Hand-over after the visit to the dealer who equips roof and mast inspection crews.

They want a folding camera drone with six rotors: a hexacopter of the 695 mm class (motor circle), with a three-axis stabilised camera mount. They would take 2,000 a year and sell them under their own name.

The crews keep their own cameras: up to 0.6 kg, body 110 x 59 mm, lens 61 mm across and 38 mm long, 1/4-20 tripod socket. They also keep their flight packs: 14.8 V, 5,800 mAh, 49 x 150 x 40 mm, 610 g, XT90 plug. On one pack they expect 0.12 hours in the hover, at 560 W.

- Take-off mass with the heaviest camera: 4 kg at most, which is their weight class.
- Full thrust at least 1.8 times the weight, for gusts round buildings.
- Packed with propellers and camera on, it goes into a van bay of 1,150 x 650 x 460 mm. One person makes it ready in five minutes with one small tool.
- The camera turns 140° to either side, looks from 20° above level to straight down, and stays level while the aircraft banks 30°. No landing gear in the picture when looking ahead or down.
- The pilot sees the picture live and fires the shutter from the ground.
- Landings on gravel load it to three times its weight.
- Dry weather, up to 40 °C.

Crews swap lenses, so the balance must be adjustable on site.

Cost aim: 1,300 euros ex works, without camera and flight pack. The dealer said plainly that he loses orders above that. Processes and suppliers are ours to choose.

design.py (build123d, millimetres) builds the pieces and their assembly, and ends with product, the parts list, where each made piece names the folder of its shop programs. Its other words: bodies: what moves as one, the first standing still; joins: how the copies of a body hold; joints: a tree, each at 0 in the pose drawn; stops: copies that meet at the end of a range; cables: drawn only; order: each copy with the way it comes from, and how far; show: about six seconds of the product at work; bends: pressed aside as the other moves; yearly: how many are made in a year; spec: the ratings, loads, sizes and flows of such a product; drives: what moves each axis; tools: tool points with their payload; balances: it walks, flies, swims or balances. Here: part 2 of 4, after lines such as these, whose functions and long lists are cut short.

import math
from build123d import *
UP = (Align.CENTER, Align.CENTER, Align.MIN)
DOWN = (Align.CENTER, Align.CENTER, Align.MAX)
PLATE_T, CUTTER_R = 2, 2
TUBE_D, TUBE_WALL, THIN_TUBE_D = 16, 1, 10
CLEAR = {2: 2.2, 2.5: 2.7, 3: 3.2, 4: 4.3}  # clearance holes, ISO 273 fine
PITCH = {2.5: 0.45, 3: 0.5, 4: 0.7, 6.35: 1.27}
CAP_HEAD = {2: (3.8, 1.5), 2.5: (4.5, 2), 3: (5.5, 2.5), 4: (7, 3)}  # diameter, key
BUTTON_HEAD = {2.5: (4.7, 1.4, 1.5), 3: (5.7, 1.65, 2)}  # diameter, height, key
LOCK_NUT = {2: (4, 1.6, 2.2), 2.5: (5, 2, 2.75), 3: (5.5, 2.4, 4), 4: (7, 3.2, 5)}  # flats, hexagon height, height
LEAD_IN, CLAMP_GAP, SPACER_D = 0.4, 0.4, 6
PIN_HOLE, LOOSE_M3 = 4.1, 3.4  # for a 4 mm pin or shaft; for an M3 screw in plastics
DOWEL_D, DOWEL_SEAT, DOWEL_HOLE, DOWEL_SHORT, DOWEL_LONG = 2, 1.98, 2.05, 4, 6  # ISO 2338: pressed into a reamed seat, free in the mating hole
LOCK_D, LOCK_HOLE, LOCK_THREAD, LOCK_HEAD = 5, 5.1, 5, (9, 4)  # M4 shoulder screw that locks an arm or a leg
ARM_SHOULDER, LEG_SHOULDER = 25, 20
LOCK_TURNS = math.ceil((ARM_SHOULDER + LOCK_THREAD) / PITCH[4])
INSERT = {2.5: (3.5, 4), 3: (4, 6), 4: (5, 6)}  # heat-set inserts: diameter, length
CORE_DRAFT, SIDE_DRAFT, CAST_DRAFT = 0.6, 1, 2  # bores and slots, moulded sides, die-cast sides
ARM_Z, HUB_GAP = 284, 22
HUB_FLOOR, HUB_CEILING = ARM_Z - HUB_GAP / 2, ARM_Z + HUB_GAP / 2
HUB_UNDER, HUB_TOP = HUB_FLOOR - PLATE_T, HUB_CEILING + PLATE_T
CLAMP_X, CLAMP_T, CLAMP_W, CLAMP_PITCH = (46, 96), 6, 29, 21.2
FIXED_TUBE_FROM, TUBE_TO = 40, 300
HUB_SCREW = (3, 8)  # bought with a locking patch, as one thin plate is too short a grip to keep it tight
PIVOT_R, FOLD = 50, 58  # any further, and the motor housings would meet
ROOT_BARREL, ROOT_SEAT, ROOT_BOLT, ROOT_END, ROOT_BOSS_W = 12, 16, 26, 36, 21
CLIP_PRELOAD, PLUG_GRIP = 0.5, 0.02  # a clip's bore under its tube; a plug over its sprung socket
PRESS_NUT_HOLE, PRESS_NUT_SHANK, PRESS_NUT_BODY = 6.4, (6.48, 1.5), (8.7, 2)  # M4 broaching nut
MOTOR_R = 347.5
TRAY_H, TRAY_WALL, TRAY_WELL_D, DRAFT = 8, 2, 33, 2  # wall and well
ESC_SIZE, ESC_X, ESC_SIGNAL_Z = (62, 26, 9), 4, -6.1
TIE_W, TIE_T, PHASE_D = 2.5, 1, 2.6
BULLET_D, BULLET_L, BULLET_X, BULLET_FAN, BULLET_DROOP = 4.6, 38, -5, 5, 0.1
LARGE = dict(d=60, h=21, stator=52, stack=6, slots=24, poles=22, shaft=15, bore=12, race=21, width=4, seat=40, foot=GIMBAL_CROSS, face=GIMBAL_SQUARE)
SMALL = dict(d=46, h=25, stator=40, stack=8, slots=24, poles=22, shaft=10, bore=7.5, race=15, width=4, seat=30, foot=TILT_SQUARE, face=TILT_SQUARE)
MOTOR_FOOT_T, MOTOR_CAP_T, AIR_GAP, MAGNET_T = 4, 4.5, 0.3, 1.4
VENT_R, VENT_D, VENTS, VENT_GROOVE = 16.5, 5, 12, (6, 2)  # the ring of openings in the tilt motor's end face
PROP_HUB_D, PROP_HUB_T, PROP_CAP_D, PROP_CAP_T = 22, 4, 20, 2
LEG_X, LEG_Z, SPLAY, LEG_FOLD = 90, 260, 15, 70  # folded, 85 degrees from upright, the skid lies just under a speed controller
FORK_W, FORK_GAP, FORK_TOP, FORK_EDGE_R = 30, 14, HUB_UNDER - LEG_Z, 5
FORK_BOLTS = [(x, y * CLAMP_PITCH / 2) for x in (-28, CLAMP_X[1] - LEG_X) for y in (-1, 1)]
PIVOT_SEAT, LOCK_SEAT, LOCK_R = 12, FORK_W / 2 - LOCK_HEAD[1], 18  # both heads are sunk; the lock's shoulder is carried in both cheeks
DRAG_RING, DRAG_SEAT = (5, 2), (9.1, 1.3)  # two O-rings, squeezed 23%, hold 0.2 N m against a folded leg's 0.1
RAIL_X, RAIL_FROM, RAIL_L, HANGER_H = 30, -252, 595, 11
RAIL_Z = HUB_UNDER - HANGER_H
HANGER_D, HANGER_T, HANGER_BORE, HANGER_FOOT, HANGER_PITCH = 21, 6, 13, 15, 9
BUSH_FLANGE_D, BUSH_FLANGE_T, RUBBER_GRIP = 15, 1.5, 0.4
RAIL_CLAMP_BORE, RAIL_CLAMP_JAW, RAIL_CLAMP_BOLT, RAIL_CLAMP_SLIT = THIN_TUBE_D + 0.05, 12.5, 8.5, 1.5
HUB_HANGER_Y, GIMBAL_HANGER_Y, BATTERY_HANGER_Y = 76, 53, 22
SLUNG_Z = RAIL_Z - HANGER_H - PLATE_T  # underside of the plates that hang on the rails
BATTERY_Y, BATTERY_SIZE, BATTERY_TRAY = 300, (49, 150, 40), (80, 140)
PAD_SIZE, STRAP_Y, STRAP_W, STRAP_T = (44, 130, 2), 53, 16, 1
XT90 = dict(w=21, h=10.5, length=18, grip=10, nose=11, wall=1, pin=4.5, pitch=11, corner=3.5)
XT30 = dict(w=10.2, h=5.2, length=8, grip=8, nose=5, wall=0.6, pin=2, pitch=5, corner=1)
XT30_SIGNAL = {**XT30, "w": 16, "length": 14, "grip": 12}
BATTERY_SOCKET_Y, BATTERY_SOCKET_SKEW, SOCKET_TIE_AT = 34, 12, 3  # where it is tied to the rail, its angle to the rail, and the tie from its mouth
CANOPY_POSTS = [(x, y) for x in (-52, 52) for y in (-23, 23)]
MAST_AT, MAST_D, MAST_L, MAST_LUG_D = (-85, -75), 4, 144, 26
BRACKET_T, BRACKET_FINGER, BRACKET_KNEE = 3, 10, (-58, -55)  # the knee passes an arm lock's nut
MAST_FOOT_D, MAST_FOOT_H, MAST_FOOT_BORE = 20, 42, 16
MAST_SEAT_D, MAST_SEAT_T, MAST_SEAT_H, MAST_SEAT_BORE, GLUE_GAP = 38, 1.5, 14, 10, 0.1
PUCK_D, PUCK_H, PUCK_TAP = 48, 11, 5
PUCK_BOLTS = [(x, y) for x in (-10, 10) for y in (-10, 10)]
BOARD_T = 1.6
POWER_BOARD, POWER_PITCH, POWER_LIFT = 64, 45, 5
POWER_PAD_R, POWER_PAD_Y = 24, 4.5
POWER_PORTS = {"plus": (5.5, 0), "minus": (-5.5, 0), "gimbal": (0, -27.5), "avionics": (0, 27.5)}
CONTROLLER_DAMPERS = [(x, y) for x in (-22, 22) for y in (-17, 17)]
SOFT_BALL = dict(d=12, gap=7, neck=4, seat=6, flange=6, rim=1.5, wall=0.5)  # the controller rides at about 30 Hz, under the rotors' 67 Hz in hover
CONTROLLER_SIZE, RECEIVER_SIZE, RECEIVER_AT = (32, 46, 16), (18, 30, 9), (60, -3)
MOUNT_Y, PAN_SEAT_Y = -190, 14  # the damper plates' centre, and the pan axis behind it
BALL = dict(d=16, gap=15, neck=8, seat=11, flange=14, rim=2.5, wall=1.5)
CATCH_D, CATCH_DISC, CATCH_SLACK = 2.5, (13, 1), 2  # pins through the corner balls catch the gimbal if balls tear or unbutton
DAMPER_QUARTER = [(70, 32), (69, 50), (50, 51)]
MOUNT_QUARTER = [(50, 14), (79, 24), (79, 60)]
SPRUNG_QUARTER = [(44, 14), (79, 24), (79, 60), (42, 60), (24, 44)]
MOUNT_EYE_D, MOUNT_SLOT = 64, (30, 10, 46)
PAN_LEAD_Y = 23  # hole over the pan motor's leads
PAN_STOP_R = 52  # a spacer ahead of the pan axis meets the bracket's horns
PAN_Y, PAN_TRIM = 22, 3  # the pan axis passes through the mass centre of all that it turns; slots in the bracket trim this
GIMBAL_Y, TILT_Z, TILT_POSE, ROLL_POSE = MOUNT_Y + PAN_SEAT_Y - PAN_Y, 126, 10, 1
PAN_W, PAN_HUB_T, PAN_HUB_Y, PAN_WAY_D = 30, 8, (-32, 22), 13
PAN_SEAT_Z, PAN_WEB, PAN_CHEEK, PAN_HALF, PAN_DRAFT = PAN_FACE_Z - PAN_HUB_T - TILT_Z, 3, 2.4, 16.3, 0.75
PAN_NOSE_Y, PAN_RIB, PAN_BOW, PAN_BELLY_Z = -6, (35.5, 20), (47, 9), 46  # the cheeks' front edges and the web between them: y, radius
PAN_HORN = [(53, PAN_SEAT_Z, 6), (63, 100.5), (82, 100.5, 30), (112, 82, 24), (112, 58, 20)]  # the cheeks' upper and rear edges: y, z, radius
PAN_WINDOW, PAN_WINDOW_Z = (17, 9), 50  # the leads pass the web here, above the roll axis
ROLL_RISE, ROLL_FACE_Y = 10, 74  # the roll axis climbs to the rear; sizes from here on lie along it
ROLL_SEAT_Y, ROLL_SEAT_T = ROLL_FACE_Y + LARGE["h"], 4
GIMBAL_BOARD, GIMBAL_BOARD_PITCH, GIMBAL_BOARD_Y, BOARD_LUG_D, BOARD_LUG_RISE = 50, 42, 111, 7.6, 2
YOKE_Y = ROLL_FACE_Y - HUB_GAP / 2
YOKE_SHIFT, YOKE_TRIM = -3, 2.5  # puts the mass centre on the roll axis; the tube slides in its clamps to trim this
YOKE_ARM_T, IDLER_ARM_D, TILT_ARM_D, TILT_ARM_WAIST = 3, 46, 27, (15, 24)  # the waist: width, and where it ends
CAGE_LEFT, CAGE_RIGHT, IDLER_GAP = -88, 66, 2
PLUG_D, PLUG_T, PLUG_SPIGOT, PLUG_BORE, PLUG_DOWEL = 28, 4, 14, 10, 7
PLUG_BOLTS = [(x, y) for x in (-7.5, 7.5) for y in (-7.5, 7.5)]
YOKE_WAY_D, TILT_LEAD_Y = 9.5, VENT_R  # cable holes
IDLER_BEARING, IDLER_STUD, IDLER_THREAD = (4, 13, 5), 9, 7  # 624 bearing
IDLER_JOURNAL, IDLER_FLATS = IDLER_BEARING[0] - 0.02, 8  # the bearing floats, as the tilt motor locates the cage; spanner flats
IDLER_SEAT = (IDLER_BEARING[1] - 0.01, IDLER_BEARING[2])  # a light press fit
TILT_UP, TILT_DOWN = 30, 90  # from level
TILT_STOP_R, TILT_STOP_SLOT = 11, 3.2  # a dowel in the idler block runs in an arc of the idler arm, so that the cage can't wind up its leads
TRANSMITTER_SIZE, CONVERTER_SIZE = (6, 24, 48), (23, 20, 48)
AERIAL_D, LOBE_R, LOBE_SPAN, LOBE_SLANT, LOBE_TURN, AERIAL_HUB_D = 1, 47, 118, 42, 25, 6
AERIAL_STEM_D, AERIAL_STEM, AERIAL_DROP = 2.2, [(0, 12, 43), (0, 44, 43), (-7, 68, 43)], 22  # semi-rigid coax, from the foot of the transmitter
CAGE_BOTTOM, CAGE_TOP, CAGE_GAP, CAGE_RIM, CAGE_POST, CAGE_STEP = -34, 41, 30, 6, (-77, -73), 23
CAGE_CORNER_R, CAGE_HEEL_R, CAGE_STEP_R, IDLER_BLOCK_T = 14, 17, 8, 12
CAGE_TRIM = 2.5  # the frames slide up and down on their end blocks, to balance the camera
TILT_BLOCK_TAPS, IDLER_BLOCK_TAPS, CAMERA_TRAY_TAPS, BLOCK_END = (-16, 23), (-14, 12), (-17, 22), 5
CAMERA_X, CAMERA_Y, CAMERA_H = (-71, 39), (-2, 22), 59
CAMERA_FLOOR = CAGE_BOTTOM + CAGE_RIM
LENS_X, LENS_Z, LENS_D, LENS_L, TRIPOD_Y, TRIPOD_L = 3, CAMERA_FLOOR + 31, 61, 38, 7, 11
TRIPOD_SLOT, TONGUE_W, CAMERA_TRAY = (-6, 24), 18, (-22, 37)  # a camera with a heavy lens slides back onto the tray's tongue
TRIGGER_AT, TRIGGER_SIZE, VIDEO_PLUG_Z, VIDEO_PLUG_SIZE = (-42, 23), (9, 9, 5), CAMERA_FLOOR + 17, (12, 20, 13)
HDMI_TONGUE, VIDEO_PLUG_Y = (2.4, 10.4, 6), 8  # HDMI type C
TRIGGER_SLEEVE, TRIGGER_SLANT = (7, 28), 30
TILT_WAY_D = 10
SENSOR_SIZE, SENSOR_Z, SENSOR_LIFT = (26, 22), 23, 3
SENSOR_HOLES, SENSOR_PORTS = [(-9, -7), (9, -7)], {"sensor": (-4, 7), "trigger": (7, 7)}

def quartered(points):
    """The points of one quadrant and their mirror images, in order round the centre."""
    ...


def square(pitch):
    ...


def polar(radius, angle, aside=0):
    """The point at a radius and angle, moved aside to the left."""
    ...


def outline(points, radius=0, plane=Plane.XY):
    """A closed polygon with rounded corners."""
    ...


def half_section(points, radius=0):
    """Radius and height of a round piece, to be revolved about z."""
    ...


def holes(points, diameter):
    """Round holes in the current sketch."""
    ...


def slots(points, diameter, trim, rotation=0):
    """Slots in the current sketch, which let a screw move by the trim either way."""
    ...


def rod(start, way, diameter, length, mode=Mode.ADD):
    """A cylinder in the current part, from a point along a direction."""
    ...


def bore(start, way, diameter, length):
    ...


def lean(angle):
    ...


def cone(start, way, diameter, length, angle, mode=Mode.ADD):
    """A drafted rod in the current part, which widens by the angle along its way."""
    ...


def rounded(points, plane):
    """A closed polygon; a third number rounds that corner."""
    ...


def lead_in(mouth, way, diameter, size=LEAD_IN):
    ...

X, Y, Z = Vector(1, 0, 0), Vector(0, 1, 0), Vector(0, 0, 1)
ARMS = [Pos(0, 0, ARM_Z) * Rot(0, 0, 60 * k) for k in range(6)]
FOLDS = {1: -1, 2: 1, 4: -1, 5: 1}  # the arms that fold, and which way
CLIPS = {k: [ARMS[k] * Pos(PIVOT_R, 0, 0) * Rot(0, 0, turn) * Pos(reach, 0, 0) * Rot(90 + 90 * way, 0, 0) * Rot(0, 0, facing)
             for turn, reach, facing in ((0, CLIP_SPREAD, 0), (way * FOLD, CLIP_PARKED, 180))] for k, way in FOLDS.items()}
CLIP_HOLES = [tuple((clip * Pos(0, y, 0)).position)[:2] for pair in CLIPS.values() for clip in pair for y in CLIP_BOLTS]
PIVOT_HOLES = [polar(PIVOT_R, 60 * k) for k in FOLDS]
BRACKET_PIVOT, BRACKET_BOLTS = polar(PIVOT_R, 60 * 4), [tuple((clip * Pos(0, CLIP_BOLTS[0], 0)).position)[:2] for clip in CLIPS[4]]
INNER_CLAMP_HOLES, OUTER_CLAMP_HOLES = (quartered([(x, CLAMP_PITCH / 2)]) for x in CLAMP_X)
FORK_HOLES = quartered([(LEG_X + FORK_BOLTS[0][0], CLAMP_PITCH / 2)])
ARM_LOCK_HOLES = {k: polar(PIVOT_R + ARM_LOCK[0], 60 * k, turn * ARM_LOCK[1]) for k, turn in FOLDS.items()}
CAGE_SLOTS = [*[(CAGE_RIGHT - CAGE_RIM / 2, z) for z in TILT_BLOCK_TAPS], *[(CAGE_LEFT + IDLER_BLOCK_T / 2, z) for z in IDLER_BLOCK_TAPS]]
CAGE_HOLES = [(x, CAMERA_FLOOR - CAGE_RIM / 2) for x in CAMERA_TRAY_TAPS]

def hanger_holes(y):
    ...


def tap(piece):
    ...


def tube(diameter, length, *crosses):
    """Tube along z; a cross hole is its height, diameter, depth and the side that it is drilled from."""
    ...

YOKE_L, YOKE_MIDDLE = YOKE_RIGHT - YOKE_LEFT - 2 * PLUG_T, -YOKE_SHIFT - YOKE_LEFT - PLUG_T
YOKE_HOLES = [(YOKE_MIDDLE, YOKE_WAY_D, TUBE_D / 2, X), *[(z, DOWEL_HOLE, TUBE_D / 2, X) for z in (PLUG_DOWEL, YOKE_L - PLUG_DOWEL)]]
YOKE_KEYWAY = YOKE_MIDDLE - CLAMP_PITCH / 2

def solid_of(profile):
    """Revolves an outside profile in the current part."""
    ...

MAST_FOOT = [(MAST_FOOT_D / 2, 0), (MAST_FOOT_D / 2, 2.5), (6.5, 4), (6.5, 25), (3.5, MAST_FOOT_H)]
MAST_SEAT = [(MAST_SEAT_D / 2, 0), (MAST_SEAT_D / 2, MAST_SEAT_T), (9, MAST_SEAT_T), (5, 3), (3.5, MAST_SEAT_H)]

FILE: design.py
def make_mast_bracket():
    """Three fingers lead a knock on the mast into bolts that join both hub plates"""
    with BuildPart() as bracket:
        with BuildSketch():
            with Locations(MAST_AT):
                Circle(MAST_LUG_D / 2)
            for root, tip in (*[(MAST_AT, tip) for tip in (BRACKET_KNEE, *BRACKET_BOLTS)], (BRACKET_KNEE, BRACKET_PIVOT)):
                SlotCenterPoint((Vector(root) + Vector(tip)) / 2, tip, BRACKET_FINGER)
            holes([MAST_AT, BRACKET_PIVOT, *BRACKET_BOLTS], CLEAR[3])
        extrude(amount=BRACKET_T)
    return bracket.part


def make_mast_foot():
    with BuildPart() as foot:
        solid_of(MAST_FOOT)
        bore((0, 0, MAST_FOOT_H), -Z, MAST_D + GLUE_GAP, MAST_FOOT_BORE)
        tap("Mast foot")
    return foot.part


def make_mast():
    with BuildPart() as mast:
        Cylinder(MAST_D / 2, MAST_L, align=UP)
    return mast.part


def make_mast_seat():
    with BuildPart() as seat:
        solid_of(MAST_SEAT)
        bore((0, 0, MAST_SEAT_H), -Z, MAST_D + GLUE_GAP, MAST_SEAT_BORE)
        with Locations(*PUCK_BOLTS):
            Hole(CLEAR[2.5] / 2)
    return seat.part


def make_controller_plate():
    x, y = CONTROLLER_DAMPERS[-1]
    with BuildPart() as plate:
        with BuildSketch():
            add(outline(quartered([(x - 3, y - 11), (x + 6, y - 5), (x + 6, y + 6)]), 3))
            holes(CONTROLLER_DAMPERS, SOFT_BALL["neck"])
        extrude(amount=PLATE_T)
    return plate.part


# ---------------------------------------------------------------- Gimbal

def make_upper_damper_plate():
    length, width, y = MOUNT_SLOT
    with BuildPart() as plate:
        with BuildSketch():
            add(outline(quartered(MOUNT_QUARTER), 8))
            holes([(0, 0)], MOUNT_EYE_D)
            with GridLocations(0, 2 * y, 1, 2):
                SlotOverall(length, width, mode=Mode.SUBTRACT)
            holes(quartered(DAMPER_QUARTER), BALL["neck"])
            holes(hanger_holes(GIMBAL_HANGER_Y), CLEAR[2.5])
        extrude(amount=PLATE_T)
    return plate.part


def make_lower_damper_plate():
    with BuildPart() as plate:
        with BuildSketch():
            add(outline(quartered(SPRUNG_QUARTER), 8))
            holes([(0, PAN_SEAT_Y)], LARGE["bore"] + 6)
            holes([(0, PAN_SEAT_Y - PAN_LEAD_Y)], 5)
            holes([(x, PAN_SEAT_Y + y) for x, y in (*LARGE["foot"], (0, -PAN_STOP_R))], CLEAR[3])
            holes(quartered(DAMPER_QUARTER), BALL["neck"])
        extrude(amount=PLATE_T)
    return plate.part


def bar(width, start, end):
    """The plan of a length of flat bar that lies along y."""
    return outline([(-width / 2, start), (width / 2, start), (width / 2, end), (-width / 2, end)])


def make_pan_hub():
    with BuildPart() as hub:
        with BuildSketch():
            add(bar(PAN_W, *PAN_HUB_Y))
            holes([(0, 0)], PAN_WAY_D)  # cable way
            holes(LARGE["face"], CLEAR[3])
        extrude(amount=PAN_HUB_T)
    return hub.part


# The pan bracket has its y along the roll axis
def on_roll(y, z, *radius):
    """A corner that is measured level and plumb from the tilt axis, in the bracket's coordinates."""
    return *polar(y, -ROLL_RISE, z), *radius


PAN_HEEL_Y, PAN_HEEL_Z, PAN_THROAT_Z = GIMBAL_BOARD_Y - BOARD_LUG_RISE, -GIMBAL_BOARD / 2 - 2, LARGE["d"] / 2 + 2
PAN_TOP = [on_roll(PAN_NOSE_Y, PAN_SEAT_Z), *[on_roll(*p) for p in PAN_HORN[:2]]]
PAN_BACK = [PAN_TOP[-1], *[on_roll(*p) for p in PAN_HORN[2:]], (PAN_HEEL_Y, PAN_THROAT_Z - 4, 4), (PAN_HEEL_Y, PAN_HEEL_Z + 1), (ROLL_SEAT_Y + ROLL_SEAT_T, PAN_HEEL_Z)]


def pan_prism(side, half, angle, radius=0):
    """A side outline, between two flanks that stand at half on the tilt axis and spread by the angle to the rear; the radius rounds their edges."""
    far = 2 * GIMBAL_BOARD_Y
    with BuildPart(mode=Mode.PRIVATE) as prism:
        extrude(rounded(side, Plane.YZ), PAN_W, both=True)
        extrude(outline([(half, 0), (half + far * lean(angle), far), (-half - far * lean(angle), far), (-half, 0)]), far, both=True, mode=Mode.INTERSECT)
        if radius:
            flanks = prism.faces().sort_by(Axis.X)
            fillet(flanks[0].edges() + flanks[-1].edges(), radius)
    return prism.part


def pan_room():
    """The hollow between the cheeks, behind the web and the roll motor's seat, with the window for the leads."""
    (y, radius), seat, far = PAN_BOW, ROLL_SEAT_Y + ROLL_SEAT_T, GIMBAL_BOARD_Y + 25
    side = [on_roll(PAN_Y, PAN_SEAT_Z + 1), on_roll(y + PAN_WEB, PAN_SEAT_Z + 1, radius + PAN_WEB + 1), on_roll(y + PAN_WEB, PAN_BELLY_Z + PAN_WEB, 3),
            (seat, PAN_THROAT_Z + PAN_WEB, 4), (seat, 2 * PAN_HEEL_Z), (far, 2 * PAN_HEEL_Z), (far, far), on_roll(PAN_Y, far)]
    with BuildPart(mode=Mode.PRIVATE) as room:
        add(pan_prism(side, PAN_HALF - PAN_CHEEK, PAN_DRAFT, PAN_CHEEK / 2))
        with BuildSketch(Plane.XZ.offset(-ROLL_FACE_Y)):
            with Locations((0, PAN_WINDOW_Z)):
                RectangleRounded(PAN_WINDOW[0] + 2, PAN_WINDOW[1] + 2, 4)
        extrude(amount=ROLL_FACE_Y - y - 6, taper=3.5)
    return room.part


def pan_slots():
    """Slots in the bracket's flange, for the pan motor's screws and the leads."""
    y, z = on_roll(PAN_Y, PAN_SEAT_Z - PAN_WEB / 2)
    with BuildPart(mode=Mode.PRIVATE) as ways:
        with BuildSketch(Plane((0, y, z))):
            with Locations(*LARGE["face"]):
                SlotCenterToCenter(2 * PAN_TRIM + 1, CLEAR[3], rotation=90)
            SlotCenterToCenter(2 * PAN_TRIM, LARGE["bore"] - 2, rotation=90)
        extrude(amount=PAN_WEB + 2, both=True)
    return ways.part


def pan_holes():
    """Holes along the roll axis: for the leads and screws in the motor's seat, and for an insert in each lug."""
    with BuildPart(mode=Mode.PRIVATE) as pins:
        cone((0, ROLL_SEAT_Y, 0), Y, LARGE["bore"] + 6, ROLL_SEAT_T, DRAFT)
        for x, z in LARGE["face"]:
            rod((x, ROLL_SEAT_Y, z), Y, CLEAR[3], ROLL_SEAT_T)
        for x, z in square(GIMBAL_BOARD_PITCH):
            rod((x, GIMBAL_BOARD_Y, z), -Y, *INSERT[3])
    return pins.part


def make_pan_bracket():
    """A deep channel: the flange under the pan hub curves down as a cross web between two cheeks, and ends in the roll motor's seat."""
    under_z = PAN_SEAT_Z - PAN_WEB
    front = [(ROLL_SEAT_Y, PAN_HEEL_Z + ROLL_SEAT_T * lean(CORE_DRAFT)), (ROLL_SEAT_Y, PAN_THROAT_Z, 1.5), on_roll(PAN_RIB[0], PAN_BELLY_Z, 5.5), on_roll(PAN_RIB[0], under_z, PAN_RIB[1]), on_roll(PAN_NOSE_Y, under_z)]
    recess = [on_roll(0, under_z), on_roll(PAN_BOW[0], under_z, PAN_BOW[1]), on_roll(PAN_BOW[0], 0), (0, 0)]
    with BuildPart() as bracket:
        add(pan_prism([*PAN_TOP, *PAN_BACK[1:], *front], PAN_HALF, PAN_DRAFT))
        add(pan_prism(recess, PAN_W / 2 - 0.2, -CORE_DRAFT, 0.8), mode=Mode.SUBTRACT)
        with BuildSketch(Plane.XZ.offset(-PAN_HEEL_Y)) as lugs:  # they carry the gimbal board
            for x, z in square(GIMBAL_BOARD_PITCH):
                SlotCenterPoint((0.8 * x, z), (x, z), BOARD_LUG_D)
        extrude(amount=INSERT[3][1] - BOARD_LUG_RISE, taper=DRAFT)
        extrude(lugs.sketch, -BOARD_LUG_RISE)
        for hollow in (pan_room(), pan_slots(), pan_holes()):
            add(hollow, mode=Mode.SUBTRACT)
    return bracket.part


def make_yoke_tube():
    with BuildPart() as yoke:
        add(tube(TUBE_D, YOKE_L, *YOKE_HOLES))
        with BuildSketch(Plane.YZ):  # keyway for a clamp's dowel
            with Locations((0, YOKE_KEYWAY)):
                SlotCenterToCenter(2 * YOKE_TRIM, DOWEL_D, rotation=90)
        extrude(amount=-TUBE_D, mode=Mode.SUBTRACT)
    return yoke.part


SPIGOT_R = (TUBE_D - GLUE_GAP) / 2 - TUBE_WALL
YOKE_PLUG = [(PLUG_D / 2, 0), (PLUG_D / 2, PLUG_T), (SPIGOT_R, PLUG_T), (SPIGOT_R, PLUG_T + PLUG_SPIGOT - 0.5), (SPIGOT_R - 0.5, PLUG_T + PLUG_SPIGOT)]


def make_yoke_plug():
    with BuildPart() as plug:
        solid_of(YOKE_PLUG)
        Hole(PLUG_BORE / 2)
        bore((0, 0, PLUG_T + PLUG_DOWEL), X, DOWEL_SEAT, PLUG_D)  # its dowel clocks the plug in the tube
        tap("Yoke plug")
    return plug.part


def plug_holes():
    """Where an arm of the yoke is screwed to its plug."""
    holes([(YOKE_Y, 0)], PLUG_BORE)
    holes([(YOKE_Y + x, y) for x, y in PLUG_BOLTS], CLEAR[2.5])


def make_tilt_arm():
    """Its eye and waist leave the motor's ringed end face open."""
    waist, shoulder = TILT_ARM_WAIST
    half = [(0, waist / 2), (shoulder, waist / 2), (shoulder + 8, PLUG_D / 2), (YOKE_Y, PLUG_D / 2)]
    with BuildPart() as arm:
        with BuildSketch() as sketch:
            Circle(TILT_ARM_D / 2)
            add(outline([*half, *[(x, -y) for x, y in reversed(half)]]))
            fillet(sketch.vertices().filter_by_position(Axis.X, 1, YOKE_Y - 1), 4)
            with Locations((YOKE_Y, 0)):
                Circle(PLUG_D / 2)
            plug_holes()
            holes([(0, 0)], TILT_WAY_D)
            holes([(TILT_LEAD_Y, 0)], 4)
            holes(SMALL["foot"], CLEAR[3])
        extrude(amount=YOKE_ARM_T)
    return arm.part


def make_idler_arm():
    slope = math.degrees(math.acos((IDLER_ARM_D - PLUG_D) / 2 / YOKE_Y))
    (x0, y0), (x1, y1) = polar(IDLER_ARM_D / 2, slope), polar(PLUG_D / 2, slope)
    with BuildPart() as arm:
        with BuildSketch():
            with BuildLine():
                ThreePointArc((x0, y0), (-IDLER_ARM_D / 2, 0), (x0, -y0))
                Line((x0, -y0), (YOKE_Y + x1, -y1))
                ThreePointArc((YOKE_Y + x1, -y1), (YOKE_Y + PLUG_D / 2, 0), (YOKE_Y + x1, y1))
                Line((YOKE_Y + x1, y1), (x0, y0))
            make_face()
            plug_holes()
            holes([(0, 0)], PIN_HOLE)
            holes([(YOKE_Y / 2, 0)], 20)
            with BuildLine(mode=Mode.PRIVATE):
                swing = CenterArc((0, 0), TILT_STOP_R, 180 - ROLL_RISE - TILT_UP, TILT_UP + TILT_DOWN)
            SlotArc(swing, TILT_STOP_SLOT, mode=Mode.SUBTRACT)
        extrude(amount=YOKE_ARM_T)
    return arm.part


IDLER_PIN = [(1.5, -IDLER_STUD), (2, 0.5 - IDLER_STUD), (2, 0), (5, 0), (5, IDLER_GAP - 0.5), (3, IDLER_GAP - 0.5), (3, IDLER_GAP),
             (IDLER_JOURNAL / 2, IDLER_GAP), (IDLER_JOURNAL / 2, IDLER_GAP + IDLER_BEARING[2]), (1.6, IDLER_GAP + IDLER_BEARING[2] + 0.8)]  # M4 stud, collar, journal for a 624 bearing


def make_idler_pin():
    with BuildPart() as pin:
        solid_of(IDLER_PIN)
        Box(2 * IDLER_FLATS, IDLER_FLATS, 4 * IDLER_STUD, mode=Mode.INTERSECT)
    return pin.part


def cage_pattern():
    """What both cage frames share."""
    (post, left), right, brow, inner = CAGE_POST, CAGE_RIGHT - CAGE_RIM, CAGE_TOP - CAGE_RIM, CAGE_CORNER_R - CAGE_RIM
    with BuildSketch(mode=Mode.PRIVATE) as sketch:
        add(rounded([(CAGE_LEFT, CAGE_BOTTOM, CAGE_HEEL_R), (CAGE_RIGHT, CAGE_BOTTOM, CAGE_CORNER_R), (CAGE_RIGHT, CAGE_TOP, CAGE_CORNER_R),
                     (post, CAGE_TOP, CAGE_STEP_R), (post, CAGE_STEP, CUTTER_R), (CAGE_LEFT, CAGE_STEP, CAGE_STEP_R)], Plane.XY))
        add(rounded([(left, CAMERA_FLOOR, CUTTER_R), (right, CAMERA_FLOOR, inner), (right, brow, inner), (left, brow, CAGE_RIM / 2)], Plane.XY), mode=Mode.SUBTRACT)
        holes(CAGE_HOLES, CLEAR[2.5])
        slots(CAGE_SLOTS, CLEAR[2.5], CAGE_TRIM, 90)
    return sketch.sketch


def make_cage_frame():
    with BuildPart() as frame:
        extrude(cage_pattern(), PLATE_T)
    return frame.part


def make_rear_cage_frame():
    """Open for the camera tray's tongue; the tray bridges the gap"""
    with BuildPart() as frame:
        with BuildSketch():
            add(cage_pattern())
            with Locations((LENS_X, CAGE_BOTTOM)):
                Rectangle(TONGUE_W + 7, 3 * CAGE_RIM, mode=Mode.SUBTRACT)
        extrude(amount=PLATE_T)
    return frame.part


def cage_block(taps):
    return bar(CAGE_GAP, taps[0] - BLOCK_END, taps[1] + BLOCK_END)


def make_tilt_block():
    with BuildPart() as block:
        with BuildSketch():
            add(cage_block(TILT_BLOCK_TAPS))
            holes([(0, 0)], TILT_WAY_D - RUBBER_GRIP)
            holes(SMALL["face"], CLEAR[3])
        extrude(amount=CAGE_RIM)
        tap("Tilt block")
    return block.part


def make_idler_block():
    outside, width = IDLER_SEAT
    with BuildPart() as block:
        with BuildSketch():
            add(cage_block(IDLER_BLOCK_TAPS))
            holes([(0, 0)], IDLER_BEARING[1] - 2)
        extrude(amount=IDLER_BLOCK_T)
        bore((0, 0, IDLER_BLOCK_T), -Z, outside, width)  # seat of a 624 bearing
        lead_in((0, 0, IDLER_BLOCK_T), -Z, outside, 0.3)
        bore((TILT_STOP_R, 0, 0), Z, DOWEL_SEAT, IDLER_BLOCK_T)  # for the tilt stop's dowel
        tap("Idler block")
    return block.part


def make_camera_tray():
    """Its x points forward."""
    front, back = TRIPOD_SLOT
    with BuildPart() as tray:
        with BuildSketch() as sketch:
            add(bar(CAGE_GAP, *CAMERA_TRAY))
            fillet(sketch.vertices(), 1)
            with Locations((0, LENS_X)):
                RectangleRounded(back + TONGUE_W / 2, TONGUE_W, 5, align=(Align.MAX, Align.CENTER))
            fillet(sketch.vertices().filter_by(lambda v: abs(v.X + CAGE_GAP / 2) < 0.01 and abs(v.Y - LENS_X) < TONGUE_W), 3)
            slots([(-(front + back) / 2, LENS_X)], 6.5, (back - front) / 2)  # balancing slot for a 1/4-20 tripod screw
        extrude(amount=CAGE_RIM)
        tap("Camera tray")
    return tray.part


# ---------------------------------------------------------------- Circuit boards

def board(width, height, fixings, diameter):
    with BuildPart() as part:
        with BuildSketch():
            RectangleRounded(width, height, CUTTER_R)
            holes(fixings, diameter)
        extrude(amount=BOARD_T)
    return part.part


def make_power_board():
    with BuildPart() as part:
        add(board(POWER_BOARD, POWER_BOARD, square(POWER_PITCH), CLEAR[3]))
        with Locations(POWER_PORTS["plus"], POWER_PORTS["minus"]):  # for 10 AWG leads
            Hole(4.4 / 2)
        with Locations(*[polar(POWER_PAD_R, 60 * k, side * POWER_PAD_Y) for k in range(6) for side in (-1, 1)]):  # for 16 AWG leads
            Hole(2.15 / 2)
    return part.part


def make_gimbal_board():
    return board(GIMBAL_BOARD, GIMBAL_BOARD, square(GIMBAL_BOARD_PITCH), CLEAR[3])


def make_sensor_board():
    return board(*SENSOR_SIZE, SENSOR_HOLES, CLEAR[2.5])


# ---------------------------------------------------------------- Bought units

def stack_middle(m):
    return (MOTOR_FOOT_T + m["h"] - MOTOR_CAP_T) / 2


def bearing_heights(m):
    return 1.5, m["h"] - MOTOR_CAP_T - 0.5 - m["width"]

def make_motor_base(m):
    low, high = bearing_heights(m)
    with BuildPart() as base:
        solid_of([(m["d"] / 2 - 2, 0), (m["d"] / 2, 2), (m["d"] / 2, MOTOR_FOOT_T), (m["race"] / 2 + 1.5, MOTOR_FOOT_T), (m["race"] / 2 + 1.5, high + m["width"])])
        Hole(m["race"] / 2 - 0.7)
        bore((0, 0, 0), Z, m["race"], low + m["width"])
        bore((0, 0, high), Z, m["race"], m["width"])
        for x, y in m["foot"]:
            bore((x, y, 0), Z, 3, MOTOR_FOOT_T + 0.6)
    return base.part


def make_tilt_motor_base():
    """A bright rim round a sunk ring of openings, through which the windings show."""
    width, depth = VENT_GROOVE
    with BuildPart() as base:
        add(make_motor_base(SMALL))
        add(make_ring(2 * VENT_R - width, 2 * VENT_R + width, depth), mode=Mode.SUBTRACT)
        with PolarLocations(VENT_R, VENTS):
            Hole(VENT_D / 2)
    return base.part


def make_motor_stator(m):
    """The laminated core with a coil on every tooth."""
    inner, outer = m["race"] / 2 + 1.5, m["stator"] / 2
    root = outer * 0.62
    coil = 2 * root * math.tan(math.pi / m["slots"]) - 0.2
    with BuildPart() as stator:
        with Locations((0, 0, stack_middle(m))):
            Cylinder(root, m["stack"])
            with PolarLocations((root + outer) / 2 - 0.3, m["slots"]):
                Box(outer - root + 0.5, coil / 2, m["stack"])
            with PolarLocations((root + outer) / 2 - 0.2, m["slots"]):
                Box(outer - root - 1.4, coil, m["stack"] + 4)
            Cylinder(inner, m["h"], mode=Mode.SUBTRACT)
    return stator.part


def make_motor_magnets(m):
    """The steel flux ring with its magnets."""
    inner = m["stator"] / 2 + AIR_GAP
    with BuildPart() as ring:
        with BuildSketch(Plane.XY.offset(stack_middle(m))):
            Circle(m["d"] / 2 - 0.6)
            Circle(inner + MAGNET_T - 0.1, mode=Mode.SUBTRACT)
            with PolarLocations(inner + MAGNET_T / 2, m["poles"]):
                Rectangle(MAGNET_T, 5 * inner / m["poles"])
        extrude(amount=m["stack"] / 2 + 0.5, both=True)
    return ring.part


def make_motor_bell(m):
    """The turning bell with its shaft."""
    r, h, shaft, under = m["d"] / 2, m["h"], m["shaft"] / 2 - 0.02, m["h"] - MOTOR_CAP_T
    with BuildPart() as bell:
        solid_of([(shaft, 0.2), (shaft, 0.8), (shaft - 0.4, 0.8), (shaft - 0.4, 1.45), (shaft, 1.45), (shaft, under - 0.45), (shaft + 0.8, under - 0.45), (shaft + 0.8, under),
                  (r - 0.6, under), (r - 0.6, MOTOR_FOOT_T + 0.5), (r, MOTOR_FOOT_T + 0.5), (r, h - 4), (r - (3 if m["bore"] else 8), h - 1), (m["seat"] / 2, h - 1), (m["seat"] / 2, h)])
        if m["bore"]:
            Hole(m["bore"] / 2)
        else:
            rod((0, 0, h), Z, m["shaft"], PROP_HUB_T + PROP_CAP_T)
            with BuildSketch(Plane.XY.offset(under)):  # cooling windows between six spokes
                with PolarLocations(0, 6, 30):
                    add(outline([(11, -3.5), (19, -7.5), (19, 7.5), (11, 3.5)], 2))
            extrude(amount=MOTOR_CAP_T, mode=Mode.SUBTRACT)
        for x, y in m["face"]:
            bore((x, y, h), -Z, 3, MOTOR_CAP_T)
    return bell.part


def make_ring(inside, outside, height):
    with BuildPart() as ring:
        Cylinder(outside / 2, height, align=UP)
        Hole(inside / 2)
    return ring.part


def make_motor_bearing(m):
    inner, outer, w = m["shaft"] / 2, m["race"] / 2, m["width"]
    face = [(inner, 0), (inner + 0.8, 0), (inner + 0.8, 0.3), (outer - 0.7, 0.3), (outer - 0.7, 0), (outer, 0)]
    with BuildPart() as bearing:
        revolve(half_section([*face, *[(r, w - z) for r, z in reversed(face)]]), Axis.Z)
    return bearing.part


def make_motor_circlip(m):
    return make_ring(m["shaft"] - 0.84, m["shaft"] + 2.4, 0.6)


def make_case(size, radius=1.5):
    """A sleeved or cased unit, standing on z = 0."""
    with BuildPart() as case:
        Box(*size, align=UP)
        fillet(case.edges(), radius)
    return case.part


def make_flight_controller():
    w, length, h = CONTROLLER_SIZE
    with BuildPart() as unit:
        add(make_case(CONTROLLER_SIZE))
        with Locations((0, 0, h / 2)), GridLocations(0, length, 1, 2):  # socket bays
            Box(w - 5, 4, h - 7, mode=Mode.SUBTRACT)
    return unit.part


def make_band(bundle, breadth, thickness, buckle_at, buckle):
    """A strap or tie, closed round the section of a bundle in the xz plane."""
    with BuildPart() as band:
        with BuildSketch(Plane.XZ):
            add(bundle)
            offset(amount=thickness)
            add(bundle, mode=Mode.SUBTRACT)
        extrude(amount=breadth / 2, both=True)
        with Locations(buckle_at):
            Box(3.6, breadth + 2, buckle, align=(Align.MIN, Align.CENTER, Align.MIN))
    return band.part


def make_cable_tie():
    """Round the housing's well, the speed controller and its three phase leads."""
    half = [(2 * PHASE_D, -(BULLET_D + PHASE_D) / 2 - 0.2), (ESC_SIZE[1] / 2, 0), (ESC_SIZE[1] / 2, ESC_SIZE[2] + TRAY_WALL)]
    return make_band(outline([*half, *[(-x, z) for x, z in reversed(half)]]), TIE_W, TIE_T, (ESC_SIZE[1] / 2, 0, 1), 5)


def make_socket_tie():
    """Round the battery socket and the rail that it hangs under."""
    w, r = (XT90["w"] / math.cos(math.radians(BATTERY_SOCKET_SKEW)) + TIE_W * lean(BATTERY_SOCKET_SKEW)) / 2, THIN_TUBE_D / 2
    half = [(w, -r - XT90["h"]), (w, -r), polar(r, 2 * math.degrees(math.atan2(w, r)) - 90)]
    with BuildSketch(mode=Mode.PRIVATE) as bundle:
        with BuildLine():
            sides = Polyline(*[(-x, z) for x, z in reversed(half)], *half)
            ThreePointArc(sides @ 1, (0, r), sides @ 0)
        make_face()
    return make_band(bundle.sketch, TIE_W, TIE_T, (w, 0, -r - 9), 5)


def make_battery_strap():
    w, h = BATTERY_SIZE[0] / 2, BATTERY_SIZE[2] + PAD_SIZE[2] + PLATE_T
    return make_band(outline([(-w, 0), (w, 0), (w, h), (-w, h)]), STRAP_W, STRAP_T, (w, 0, 0), 10)


def bullet(phase, along=0):
    """A point on the axis of one of the three sleeved bullet plugs (-1, 0, 1) under a speed controller."""
    x, y = polar(along, 180 - phase * BULLET_FAN)
    return Vector(BULLET_X + x, phase * (BULLET_D - 0.4) + y, -ESC_SIZE[2] - BULLET_D / 2 - BULLET_DROOP * along)


def make_bullet_plugs():
    with BuildPart() as plugs:
        for phase in (-1, 0, 1):
            rod(bullet(phase), bullet(phase, 1) - bullet(phase), BULLET_D, BULLET_L)
    return plugs.part


def keyed(p, inset=0):
    """A plug's section: two cut corners let it in one way round only."""
    w, h, key = p["w"] / 2 - inset, p["h"] / 2 - inset, 0.3 * p["h"] - 0.6 * inset
    return outline([(-w, h), (w - key, h), (w, h - key), (w, key - h), (w - key, -h), (-w, -h)], p["corner"] - inset)


def make_socket(p):
    """The load's half: two pins inside a shroud, whose mouth is at z = 0."""
    with BuildPart() as socket:
        extrude(keyed(p), -p["length"])
        fillet(socket.edges().group_by(Axis.Z)[0], 0.6 * p["corner"])
        extrude(keyed(p, p["wall"]), -p["nose"] - 0.2, mode=Mode.SUBTRACT)
        for side in (-1, 1):
            rod((side * p["pitch"] / 2, 0, -1), -Z, p["pin"] + PLUG_GRIP, p["nose"])
    return socket.part


def make_plug(p):
    """The live half: two sunk sleeves in a keyed nose, and a ribbed grip above z = 0."""
    with BuildPart() as plug:
        extrude(keyed(p), p["grip"])
        fillet(plug.edges().group_by(Axis.Z)[-1], 0.6 * p["corner"])
        extrude(keyed(p, p["wall"] + 0.1), -p["nose"])
        chamfer(plug.edges().group_by(Axis.Z)[0], 0.3)
        for side in (-1, 1):
            bore((side * p["pitch"] / 2, 0, 0), -Z, p["pin"], p["nose"])
        with Locations(*[(side * p["w"] / 2, 0, p["grip"] * n / 5) for side in (-1, 1) for n in (1, 2, 3)]):
            Box(p["wall"], p["h"], p["grip"] / 10, mode=Mode.SUBTRACT)
    return plug.part


def make_antenna_puck():
    with BuildPart() as puck:
        Cylinder(PUCK_D / 2, PUCK_H, align=UP)
        fillet(puck.edges().sort_by(Axis.Z)[-1], 6)
        fillet(puck.edges().sort_by(Axis.Z)[0], 2)
        for x, y in PUCK_BOLTS:
            bore((x, y, 0), Z, 2.5, PUCK_TAP)
    return puck.part


def make_transmitter_heat_sink():
    with BuildPart() as sink:
        Box(16, 24, 3, align=UP)
        with Locations((0, 0, 1)), GridLocations(3, 0, 4, 1):
            Box(1.6, 24, 2, align=UP, mode=Mode.SUBTRACT)
    return sink.part


def make_transmitter_aerial():
    """A cloverleaf: three equal closed lobes, each two spokes and an arc, slant down from the end of a bent stem."""
    hub = Pos(AERIAL_STEM[-1]) * Rot(180 - ROLL_RISE, 0, 0) * Pos(0, 0, AERIAL_DROP)
    with BuildLine() as wire:
        arc = CenterArc((0, 0), LOBE_R, 0, LOBE_SPAN)
        for at in (0, 1):
            Line((arc @ at).normalized() * (AERIAL_HUB_D / 2 - AERIAL_D), arc @ at)
        fillet(wire.vertices().filter_by(lambda v: Vector(v).length > LOBE_R / 2), AERIAL_D)
    with BuildPart() as lobe:
        with BuildSketch(Plane(wire.wire() @ 0, z_dir=wire.wire() % 0)):
            Circle(AERIAL_D / 2)
        sweep(path=wire.wire())
    with BuildLine() as stem:
        FilletPolyline(*AERIAL_STEM, hub.position, radius=8)
    with BuildPart() as aerial:
        with BuildSketch(Plane(AERIAL_STEM[0], z_dir=Y)):
            Circle(AERIAL_STEM_D / 2)
        sweep(path=stem.wire())
        rod(AERIAL_STEM[0], Y, TRANSMITTER_SIZE[0] - 1, 5)  # its plug
        with Locations(hub):
            Cylinder(AERIAL_HUB_D / 2, AERIAL_HUB_D + 2)
            with PolarLocations(0, 3, LOBE_TURN):
                add(lobe.part, rotation=(LOBE_SLANT, 0, 0))
    return aerial.part


BAYONET = [(23, -4), (23, -2), (21.5, -2), (21.5, 0)]


def make_camera_body():
    (left, right), (front, back) = CAMERA_X, CAMERA_Y
    with BuildPart() as body:
        floor = Plane.XY.offset(CAMERA_FLOOR)
        extrude(outline([(left, front), (right, front), (right, back), (left, back)], 4, floor), CAMERA_H)
        fillet(body.edges().group_by(Axis.Z)[-1], 2)
        with BuildPart() as grip:
            extrude(outline([(left, front + 10), (left, front - 15), (left + 32, front - 15), (left + 40, front + 10)], 6, floor), CAMERA_H - 3)
            fillet(grip.edges().group_by(Axis.Z)[-1], 3)
        rod((left + 13, front - 7, CAMERA_FLOOR + CAMERA_H - 3), Z, 9, 2)  # shutter button
        with Locations((LENS_X - 4, back, CAMERA_FLOOR + CAMERA_H / 2 - 2)):  # screen
            Box(72, 3, 44)
        rod((left + 16, back, LENS_Z - 6), Y, 18, 1.5)  # control wheel
        bore((LENS_X, TRIPOD_Y, CAMERA_FLOOR), Z, 6.35, 6.5)  # 1/4-20 tripod socket
        with BuildPart(mode=Mode.PRIVATE) as mount:
            solid_of(BAYONET)
        with Locations(Plane((LENS_X, front, LENS_Z), z_dir=-Y)):
            add(mount.part, mode=Mode.SUBTRACT)
        with Locations(Plane((right, VIDEO_PLUG_Y, VIDEO_PLUG_Z), x_dir=Y, z_dir=X)):
            Box(*HDMI_TONGUE, align=DOWN, mode=Mode.SUBTRACT)
    return body.part


def make_video_plug():
    with BuildPart() as plug:
        add(make_case(VIDEO_PLUG_SIZE, 1))
        Box(HDMI_TONGUE[0] + PLUG_GRIP, *HDMI_TONGUE[1:], align=DOWN)
    return plug.part


def make_trigger_sleeve():
    with BuildPart() as sleeve:
        rod((-TRIGGER_SIZE[0] / 2, 0, TRIGGER_SLEEVE[0] / 2 + 0.1), -X, *TRIGGER_SLEEVE)
    return sleeve.part


LENS_MOUNT = [(26, LENS_L - 14), (26, LENS_L - 12), (27.5, LENS_L - 12), (27.5, LENS_L - 10)]  # the lip that the front ring turns on


def make_lens_barrel():
    r = LENS_D / 2
    with BuildPart() as barrel:
        solid_of([*BAYONET, (r - 2.5, 0), (r - 2.5, 2), (r, 3), (r, 12), (r - 0.6, 12.5), (r, 13), (r, LENS_L - 14), *LENS_MOUNT])
    return barrel.part


def make_lens_ring():
    r = LENS_D / 2 - 0.5
    with BuildPart() as ring:
        revolve(half_section([(r, LENS_L - 14), (r, LENS_L - 1), (r - 1, LENS_L), (r - 3, LENS_L), (r - 3, LENS_L - 1.5), (r - 5.5, LENS_L - 1.5), (r - 9, LENS_L - 5),
                              (r - 9, LENS_L - 6), (r - 8, LENS_L - 6), (r - 8, LENS_L - 10), *LENS_MOUNT[::-1]]), Axis.Z)
        knurl(2 * r, LENS_L - 12.5, 9, 72)
    return ring.part


def make_lens_glass():
    r = LENS_D / 2 - 8.5
    with BuildPart() as glass:
        with BuildSketch(Plane.XZ):
            with BuildLine():
                Polyline((0, LENS_L - 2.5), (0, LENS_L - 10), (r, LENS_L - 10), (r, LENS_L - 6), (r - 1, LENS_L - 6))
                TangentArc((0, LENS_L - 2.5), (r - 1, LENS_L - 6), tangent=(1, 0))
            make_face()
        revolve(axis=Axis.Z)
    return glass.part


# ---------------------------------------------------------------- Standard parts

def key_socket(top, flats, depth):
    with BuildSketch(Plane.XY.offset(top), mode=Mode.PRIVATE) as hexagon:
        RegularPolygon(flats / 2, 6, major_radius=False)
    extrude(hexagon.sketch, -depth, mode=Mode.SUBTRACT)


def make_cap_screw(d, length):
    head, key = CAP_HEAD[d]
    with BuildPart() as screw:
        solid_of([(0.38 * d, -length), (d / 2, 0.12 * d - length), (d / 2, 0), (head / 2, 0), (head / 2, 0.9 * d), (0.45 * head, d)])
        key_socket(d, key, 0.55 * d)
    return screw.part


def make_button_screw(d, length):
    head, height, key = BUTTON_HEAD[d]
    with BuildPart() as screw:
        solid_of([(0.38 * d, -length), (d / 2, 0.12 * d - length), (d / 2, 0), (head / 2, 0), (head / 2, 0.15 * height), (0.455 * head, 0.4 * height), (0.22 * head, height)])
        key_socket(height, key, 0.6 * height)
    return screw.part


def make_nut(d):
    flats, hexagon, _ = LOCK_NUT[d]
    with BuildPart() as nut:
        with BuildSketch():
            RegularPolygon(flats / 2, 6, major_radius=False)
        extrude(amount=hexagon)
        Hole(d / 2)
    return nut.part


def make_lock_nut(d):
    flats, hexagon, height = LOCK_NUT[d]
    with BuildPart() as nut:
        add(make_nut(d))
        with Locations((0, 0, hexagon)):
            Cone(0.47 * flats, 0.4 * flats, height - hexagon, align=UP)
        Hole(d / 2)
    return nut.part


def knurl(diameter, start, length, count=24):
    """Straight flutes round the current part."""
    with Locations((0, 0, start)), PolarLocations(diameter / 2, count):
        Box(0.8, 0.8, length, rotation=(0, 0, 45), align=UP, mode=Mode.SUBTRACT)


def make_thumb_screw(d, length, knob):
    collar, neck, crown, height = knob
    with BuildPart() as screw:
        solid_of([(d / 2 - LEAD_IN, -length), (d / 2, LEAD_IN - length), (d / 2, 0), (collar / 2, 0), (collar / 2, neck), (crown / 2, neck + 1), (crown / 2, height - 1), (crown / 2 - 1, height)])
        knurl(collar, 0, height)
        knurl(crown, neck + 1, height, 12)
    return screw.part


def make_lock_screw(shoulder):
    (head, height), r, tip = LOCK_HEAD, LOCK_D / 2, -shoulder - LOCK_THREAD
    with BuildPart() as screw:
        solid_of([(2 - LEAD_IN, tip), (2, tip + LEAD_IN), (2, -shoulder), (r - 0.1, -shoulder), (r, LEAD_IN - shoulder), (r, 0), (head / 2, 0), (head / 2, height - LEAD_IN), (head / 2 - LEAD_IN, height)])
        key_socket(height, 2.5, 2.5)
    return screw.part


def make_press_nut():
    with BuildPart() as nut:
        rod((0, 0, 0), Z, *PRESS_NUT_BODY)
        rod((0, 0, 0), -Z, *PRESS_NUT_SHANK)
        Hole(4 / 2)
    return nut.part


def make_insert(d):
    with BuildPart() as insert:
        rod((0, 0, 0), -Z, *INSERT[d])
        Hole(d / 2)
    return insert.part


def make_dowel(length):
    with BuildPart() as dowel:
        Cylinder(DOWEL_D / 2, length, align=UP)
        chamfer(dowel.edges().filter_by(GeomType.CIRCLE), 0.2)
    return dowel.part


def ball_height(b):
    return b["gap"] + 2 * (PLATE_T + b["rim"])


def make_damper(b):
    """A hollow ball that buttons into two plates."""
    seat, neck, flange, z, top = b["seat"] / 2, b["neck"] / 2, b["flange"] / 2, b["gap"] / 2, ball_height(b) / 2
    throat = (neck - b["wall"], z - b["wall"])
    end = [(seat, z), (neck, z), (neck, z + PLATE_T), (flange, z + PLATE_T), (flange, top - 0.7), (flange - 1, top), (throat[0], top), throat]
    with BuildPart() as damper:
        with BuildSketch(Plane.XZ):
            with BuildLine():
                for side in (-1, 1):
                    Polyline(*[(r, side * h) for r, h in end])
                ThreePointArc((seat, -z), (b["d"] / 2, 0), (seat, z))
                ThreePointArc((throat[0], -throat[1]), (b["d"] / 2 - b["wall"], 0), throat)
            make_face()
        revolve(axis=Axis.Z)
    return damper.part


CATCH_DROP = ball_height(BALL) + CATCH_SLACK + CATCH_DISC[1]


def make_catch_pin():
    """Its head lies on z = 0; the disc snaps over the barb at its tip."""
    r, (head, t) = CATCH_D / 2, CATCH_DISC
    with BuildPart() as pin:
        solid_of([(r - 0.5, -CATCH_DROP - 1.5), (r, -CATCH_DROP), (r - 0.3, -CATCH_DROP), (r - 0.3, t - CATCH_DROP), (r, t - CATCH_DROP), (r, 0), (head / 2, 0), (head / 2, t)])
    return pin.part


def make_catch_disc():
    return make_ring(CATCH_D - 0.6, *CATCH_DISC)


def make_drag_ring():
    with BuildPart() as ring:
        Torus(sum(DRAG_RING) / 2, DRAG_RING[1] / 2)
    return ring.part


def make_cable_grommet():
    return make_ring(7, TILT_WAY_D, CAGE_RIM)


# ---------------------------------------------------------------- Every copy's place, in the order of assembly

places, bodies, fasteners = {}, {"frame": []}, {}
joins, joints, stops, bends, drives = [], [], [], [], []
order = []
benches = [order]


def on(origin, up, across=None):
    """A place with its z along up and its x along across."""
    return Plane(origin, x_dir=across or (Y if abs(up.X) > 0.5 else X), z_dir=up).location


def way(place, direction=Z):
    return [round(v, 6) for v in (place * Pos(direction)).position - place.position]


def point(place, local=(0, 0, 0)):
    return [round(v, 4) for v in (place * Pos(local)).position]


def copy_of(piece, place, body):
    places.setdefault(piece, []).append(place)
    name = f"{piece}-{len(places[piece])}"
    bodies.setdefault(body, []).append(name)
    return name


def step(names, direction, travel=40):
    benches[-1].append({"put": names, "from": list(direction), "travel": travel})


def fit(piece, place, body="frame", side=Z, travel=40):
    """Puts one copy in, from a side of its own coordinates."""
    name = copy_of(piece, place, body)
    step([name], way(place, side), travel)
    return name


def fit_all(piece, spots, body="frame", travel=40):
    names = [copy_of(piece, place, body) for place in spots]
    step(names, way(spots[0]), travel)
    return names


def tie(piece, place, *round_what):
    name = copy_of(piece, place, next(body for body, names in bodies.items() if round_what[0] in names))
    benches[-1].append({"put": [name], "in_place": "tied"})
    joins.extend([name, other, "tie"] for other in round_what)


def tape(name, other):
    joins.append([name, other, "glue"])  # double-sided foam tape, which peels off for a change


def screws(head, d, length, face, points, body="frame"):
    """Screws whose heads bear on the xy plane of face. Those without a lock nut go in with medium threadlocker."""
    piece = f"{head} screw M{d}x{length}"
    patch = ", thread lock patch" * ((d, length) == HUB_SCREW)
    fasteners[piece] = {"bought": f"{'ISO4762' if head == 'Cap' else 'ISO7380'} M{d}x{length}{patch}", "finish": "blackened steel"}
    return fit_all(piece, [face * Pos(*p) for p in points], body, length + 2)


def nuts(d, face, points, body="frame"):
    fasteners[f"Lock nut M{d}"] = {"bought": f"ISO10511 M{d}"}
    return fit_all(f"Lock nut M{d}", [face * Pos(*p) for p in points], body, 7)


def inserts(d, face, points, seat, body="frame"):
    """Heat-set inserts, flush with the xy plane of face."""
    fasteners[f"Insert M{d}"] = {"bought": f"INSERT M{d}x{INSERT[d][1]}"}
    joins.extend([insert, seat, "press"] for insert in fit_all(f"Insert M{d}", [face * Pos(*p) for p in points], body, INSERT[d][1] + 2))


def dowel(length, place, seat, body="frame"):
    """A dowel that is pressed into a seat, along the z of its place."""
    piece = f"Dowel {DOWEL_D}x{length}"
    fasteners[piece] = {"bought": f"ISO2338 {DOWEL_D}x{length}"}
    name = fit(piece, place, body, -Z, length + 2)
    joins.append([name, seat, "press"])
    return name


def under(face, points):
    """The same face and points, seen from below."""
    return face * Rot(180, 0, 0), [(x, -y) for x, y in points]


def begin(group):
    benches[-1].append({"group": group, "steps": []})
    benches.append(benches[-1][-1]["steps"])


def end(direction, travel=40):
    benches.pop()
    step(["@" + benches[-1][-1]["group"]], direction, travel)


def motor(kind, m, place, joint, fixed, moving, rated, peak, speed, swing=None, axis=None):
    """A bought outrunner, with its joint and drive."""
    base = copy_of(f"{kind} base", place, fixed)
    bell = copy_of(f"{kind} bell", place * Rot(0, 0, m.get("pose", 0)), moving)
    inside = [copy_of(f"{kind} stator", place, fixed), copy_of(f"{kind} magnets", place, moving), copy_of(f"{kind} circlip", place * Pos(0, 0, 0.8), moving),
              *[copy_of(f"{kind} bearing", place * Pos(0, 0, z), fixed) for z in bearing_heights(m)]]
    step([base, bell, *inside], way(place))
    joints.append({"name": joint, "type": "hinge", "on": fixed, "moves": moving, "at": point(place), "axis": list(axis), **({"range": swing} if swing else {})})
    drives.append({"joint": joint, "by": inside[:2], "rated": rated, "peak": peak, "speed": speed})


def hangers(face, y, sense):
    """Two rail clamps at y and two bushed hangers opposite, on the top (1) or underside (-1) of a plate that lies on face."""
    for rail, side in (("Rail-1", 1), ("Rail-2", -1)):
        clamped, bushed = (face * on((side * RAIL_X, at, PLATE_T / 2 + sense * (PLATE_T / 2 + HANGER_H)), Y * sense * side, X * side) * Pos(0, 0, -HANGER_T / 2) for at in (y, -y))
        hanger, bush = fit("Rail hanger", bushed, side=-Y, travel=15), fit("Rail bush", bushed, travel=12)
        joins.extend([[bush, hanger, "snap"], [bush, rail, "press"], [fit("Rail clamp", clamped, side=-Y, travel=15), rail, "clamp"]])
        screws("Button", 3, 14, clamped * on((HANGER_FOOT / 2, -RAIL_CLAMP_BOLT, HANGER_T / 2), X), [(0, 0)])
    screws("Button", 2.5, 6, *(under(face, hanger_holes(abs(y))) if sense > 0 else (face * Pos(0, 0, PLATE_T), hanger_holes(abs(y)))))


def dampers(piece, b, face, points, lower, upper):
    balls = fit_all(piece, [face * Pos(x, y, b["gap"] / 2) for x, y in points], travel=10)
    joins.extend([ball, plate, "snap"] for ball in balls for plate in (lower, upper))


def lock(piece, name, place):
    """A shoulder screw that is taken out for folding."""
    joints.append({"name": name, "type": "screw", "on": "frame", "moves": name, "at": point(place), "axis": way(place), "pitch": PITCH[4], "range": [0, LOCK_TURNS * 360], "comes_out": True})
    return fit(piece, place, name, travel=ARM_SHOULDER + LOCK_THREAD + 2)


def plug_in(piece, p, place, socket, body="frame"):
    joins.append([fit(piece, place, body, travel=p["nose"] + 2), socket, "press"])  # held by its sprung contacts


UNDER, FLOOR, CEILING, TOP = (Pos(0, 0, z) for z in (HUB_UNDER, HUB_FLOOR, HUB_CEILING, HUB_TOP))
LEGS = {"right": Pos(LEG_X, 0, LEG_Z), "left": Rot(0, 0, 180) * Pos(LEG_X, 0, LEG_Z)}
TIPS = [arm * Pos(MOTOR_R, 0, 0) for arm in ARMS]
ARM_BODY = [f"arm {k + 1}" if k in FOLDS else "frame" for k in range(6)]
POWER_FACE = FLOOR * Pos(0, 0, POWER_LIFT + BOARD_T)
CONTROLLER_FACE = TOP * Pos(0, 0, SOFT_BALL["gap"] + PLATE_T)
BATTERY_SOCKET = Pos(RAIL_X, BATTERY_SOCKET_Y, RAIL_Z) * Rot(0, 0, BATTERY_SOCKET_SKEW) * on((0, SOCKET_TIE_AT, -(THIN_TUBE_D + XT90["h"]) / 2), Y)
ARM_SOCKET = on((ESC_X - ESC_SIZE[0] / 2 - XT30["length"], 0, -XT30["h"] / 2), -X)  # from an arm's tip
MAST = TOP * Pos(*MAST_AT, BRACKET_T)
MAST_TOP = MAST_FOOT_H - MAST_FOOT_BORE + MAST_L - MAST_SEAT_BORE + MAST_SEAT_H
GIMBAL = Pos(0, GIMBAL_Y, TILT_Z)
GIMBAL_SOCKET = on((0, MOUNT_Y + MOUNT_QUARTER[-1][1], SLUNG_Z + PLATE_T + XT30_SIGNAL["h"] / 2), Y)
PAN = GIMBAL * Pos(0, PAN_Y, 0)
ROLL = GIMBAL * Rot(ROLL_RISE, 0, 0)
ROLLED = ROLL * Rot(0, ROLL_POSE, 0)
YOKE = ROLLED * Pos(YOKE_SHIFT, 0, 0)
CAGE = YOKE * Rot(TILT_POSE - ROLL_RISE, 0, 0)
GIMBAL_FACE = ROLL * on((0, GIMBAL_BOARD_Y + BOARD_T, 0), Y, -X)
HORN_HALF = PAN_HALF + on_roll(PAN_Y, PAN_HORN[1][1])[0] * lean(PAN_DRAFT)
PAN_SWING = round(180 - PAN_DRAFT - math.degrees(math.asin((HORN_HALF + SPACER_D / 2) / PAN_STOP_R)), 1)
TILT_SWING = [-TILT_UP - TILT_POSE, TILT_DOWN - TILT_POSE]
TILT_OVERRUN = round(math.degrees((TILT_STOP_SLOT - DOWEL_D) / 2 / TILT_STOP_R), 1)  # from the controller's limit to the stop
TILT_BLOCK = CAGE * on((CAGE_RIGHT, 0, 0), -X, -Y)
TRIGGER = CAGE * on((TRIGGER_AT[0], CAMERA_Y[0] - 15, TRIGGER_AT[1]), -Y) * Rot(0, 0, -TRIGGER_SLANT)
SENSOR_FACE = TILT_BLOCK * Pos(0, SENSOR_Z, CAGE_RIM + SENSOR_LIFT + BOARD_T)


def build_hub():
    fit("Lower hub plate", UNDER)
    hangers(UNDER, -HUB_HANGER_Y, -1)
    for side, leg in LEGS.items():
        begin(f"{side} leg block")
        block = fit("Leg block", leg)
        inserts(3, leg * Pos(0, 0, FORK_TOP), FORK_BOLTS, block)
        inserts(4, leg * on((-LOCK_R, -FORK_W / 2, 0), -Y), [(0, 0)], block)
        end(-Z)
    screws("Button", 3, 8, FLOOR, FORK_HOLES)
    fit_all("Pivot post", [FLOOR * Pos(*p) for p in PIVOT_HOLES])
    screws("Button", 3, 8, *under(UNDER, PIVOT_HOLES))
    fit_all("Spacer 5", [FLOOR * Pos(*p) for p in square(POWER_PITCH)])
    fit("Power board", FLOOR * Pos(0, 0, POWER_LIFT))  # all its leads are soldered on beforehand; each arm's plug passes through its tube
    screws("Button", 3, 14, POWER_FACE, square(POWER_PITCH))
    nuts(3, *under(UNDER, square(POWER_PITCH)))
    for k, turn in FOLDS.items():
        pivot, body = ARMS[k] * Pos(PIVOT_R, 0, 0), ARM_BODY[k]
        begin(body)
        root = fit("Arm root", pivot, body)
        arm = fit("Folding arm tube", pivot * on((ROOT_SEAT, 0, 0), X), body)
        end(Z)  # threaded over its lead first: the plug can't pass the cross bolt, which follows before the glue sets
        screws("Cap", 2.5, 25, pivot * on((ROOT_BOLT, turn * ROOT_BOSS_W / 2, 0), Y * turn), [(0, 0)], body)
        nuts(2.5, pivot * on((ROOT_BOLT, -turn * ROOT_BOSS_W / 2, 0), Y * -turn), [(0, 0)], body)
        spread, parked = fit("Arm clip", CLIPS[k][0], side=X, travel=220), fit("Arm clip", CLIPS[k][1], side=Z * -turn)
        joins.append([arm, root, "glue"])
        stops.extend({"joint": f"fold {k + 1}", "at": at, "between": [arm, clip]} for at, clip in ((0, spread), (FOLD, parked)))
        bends.extend([clip, arm] for clip in (spread, parked))
    for k in (0, 3):
        for x, length in zip(CLAMP_X, (DOWEL_LONG, DOWEL_SHORT)):  # the long dowel enters the tube as well as the plate
            begin(f"clamp {k + 1} at {x}")
            dowel(length, ARMS[k] * Pos(x, 0, HUB_UNDER - ARM_Z), fit("Tube clamp", ARMS[k] * on((x - CLAMP_T / 2, 0, 0), X, -Y), side=-Y))
            end(Z)
        fit("Fixed arm tube", ARMS[k] * on((FIXED_TUBE_FROM, 0, 0), X), side=Y)
        for x in CLAMP_X:
            fit("Tube clamp", ARMS[k] * on((x - CLAMP_T / 2, 0, 0), X), side=Y)
    begin("upper deck")
    deck = fit("Upper hub plate", CEILING)
    joins.extend([nut, deck, "press"] for nut in fit_all("Press-in nut", [TOP * Pos(*p) for p in ARM_LOCK_HOLES.values()]))
    fit_all("Canopy post", [TOP * Pos(*p) for p in CANOPY_POSTS])
    screws("Button", 3, 8, *under(CEILING, CANOPY_POSTS))
    dampers("Controller damper", SOFT_BALL, TOP, CONTROLLER_DAMPERS, deck, "Controller plate-1")
    fit("Controller plate", CONTROLLER_FACE * Pos(0, 0, -PLATE_T), travel=50)
    end(Z)
    begin("mast bracket")
    fit("Mast bracket", TOP)
    fit("Mast foot", MAST)
    screws("Button", 3, 10, *under(TOP, [MAST_AT]))
    end(Z, 60)
    screws("Button", 3, 10, TOP * Pos(0, 0, BRACKET_T), [BRACKET_PIVOT])
    screws("Cap", 3, 35, TOP * Pos(0, 0, BRACKET_T), BRACKET_BOLTS)
    screws("Button", 3, 8, TOP, [p for p in PIVOT_HOLES if p != BRACKET_PIVOT])
    short = [p for p in CLIP_HOLES if abs(abs(p[0]) - RAIL_X) < THIN_TUBE_D / 2]  # these end above the rails, in plain nuts
    long = [p for p in INNER_CLAMP_HOLES + CLIP_HOLES if p not in short]
    screws("Cap", 3, 35, TOP, OUTER_CLAMP_HOLES + [p for p in long if p not in BRACKET_BOLTS])
    screws("Cap", 3, 30, TOP, short)
    nuts(3, *under(UNDER, long))
    fit_all("Nut M3", [UNDER * on((x, y, 0), -Z) for x, y in short], travel=7)
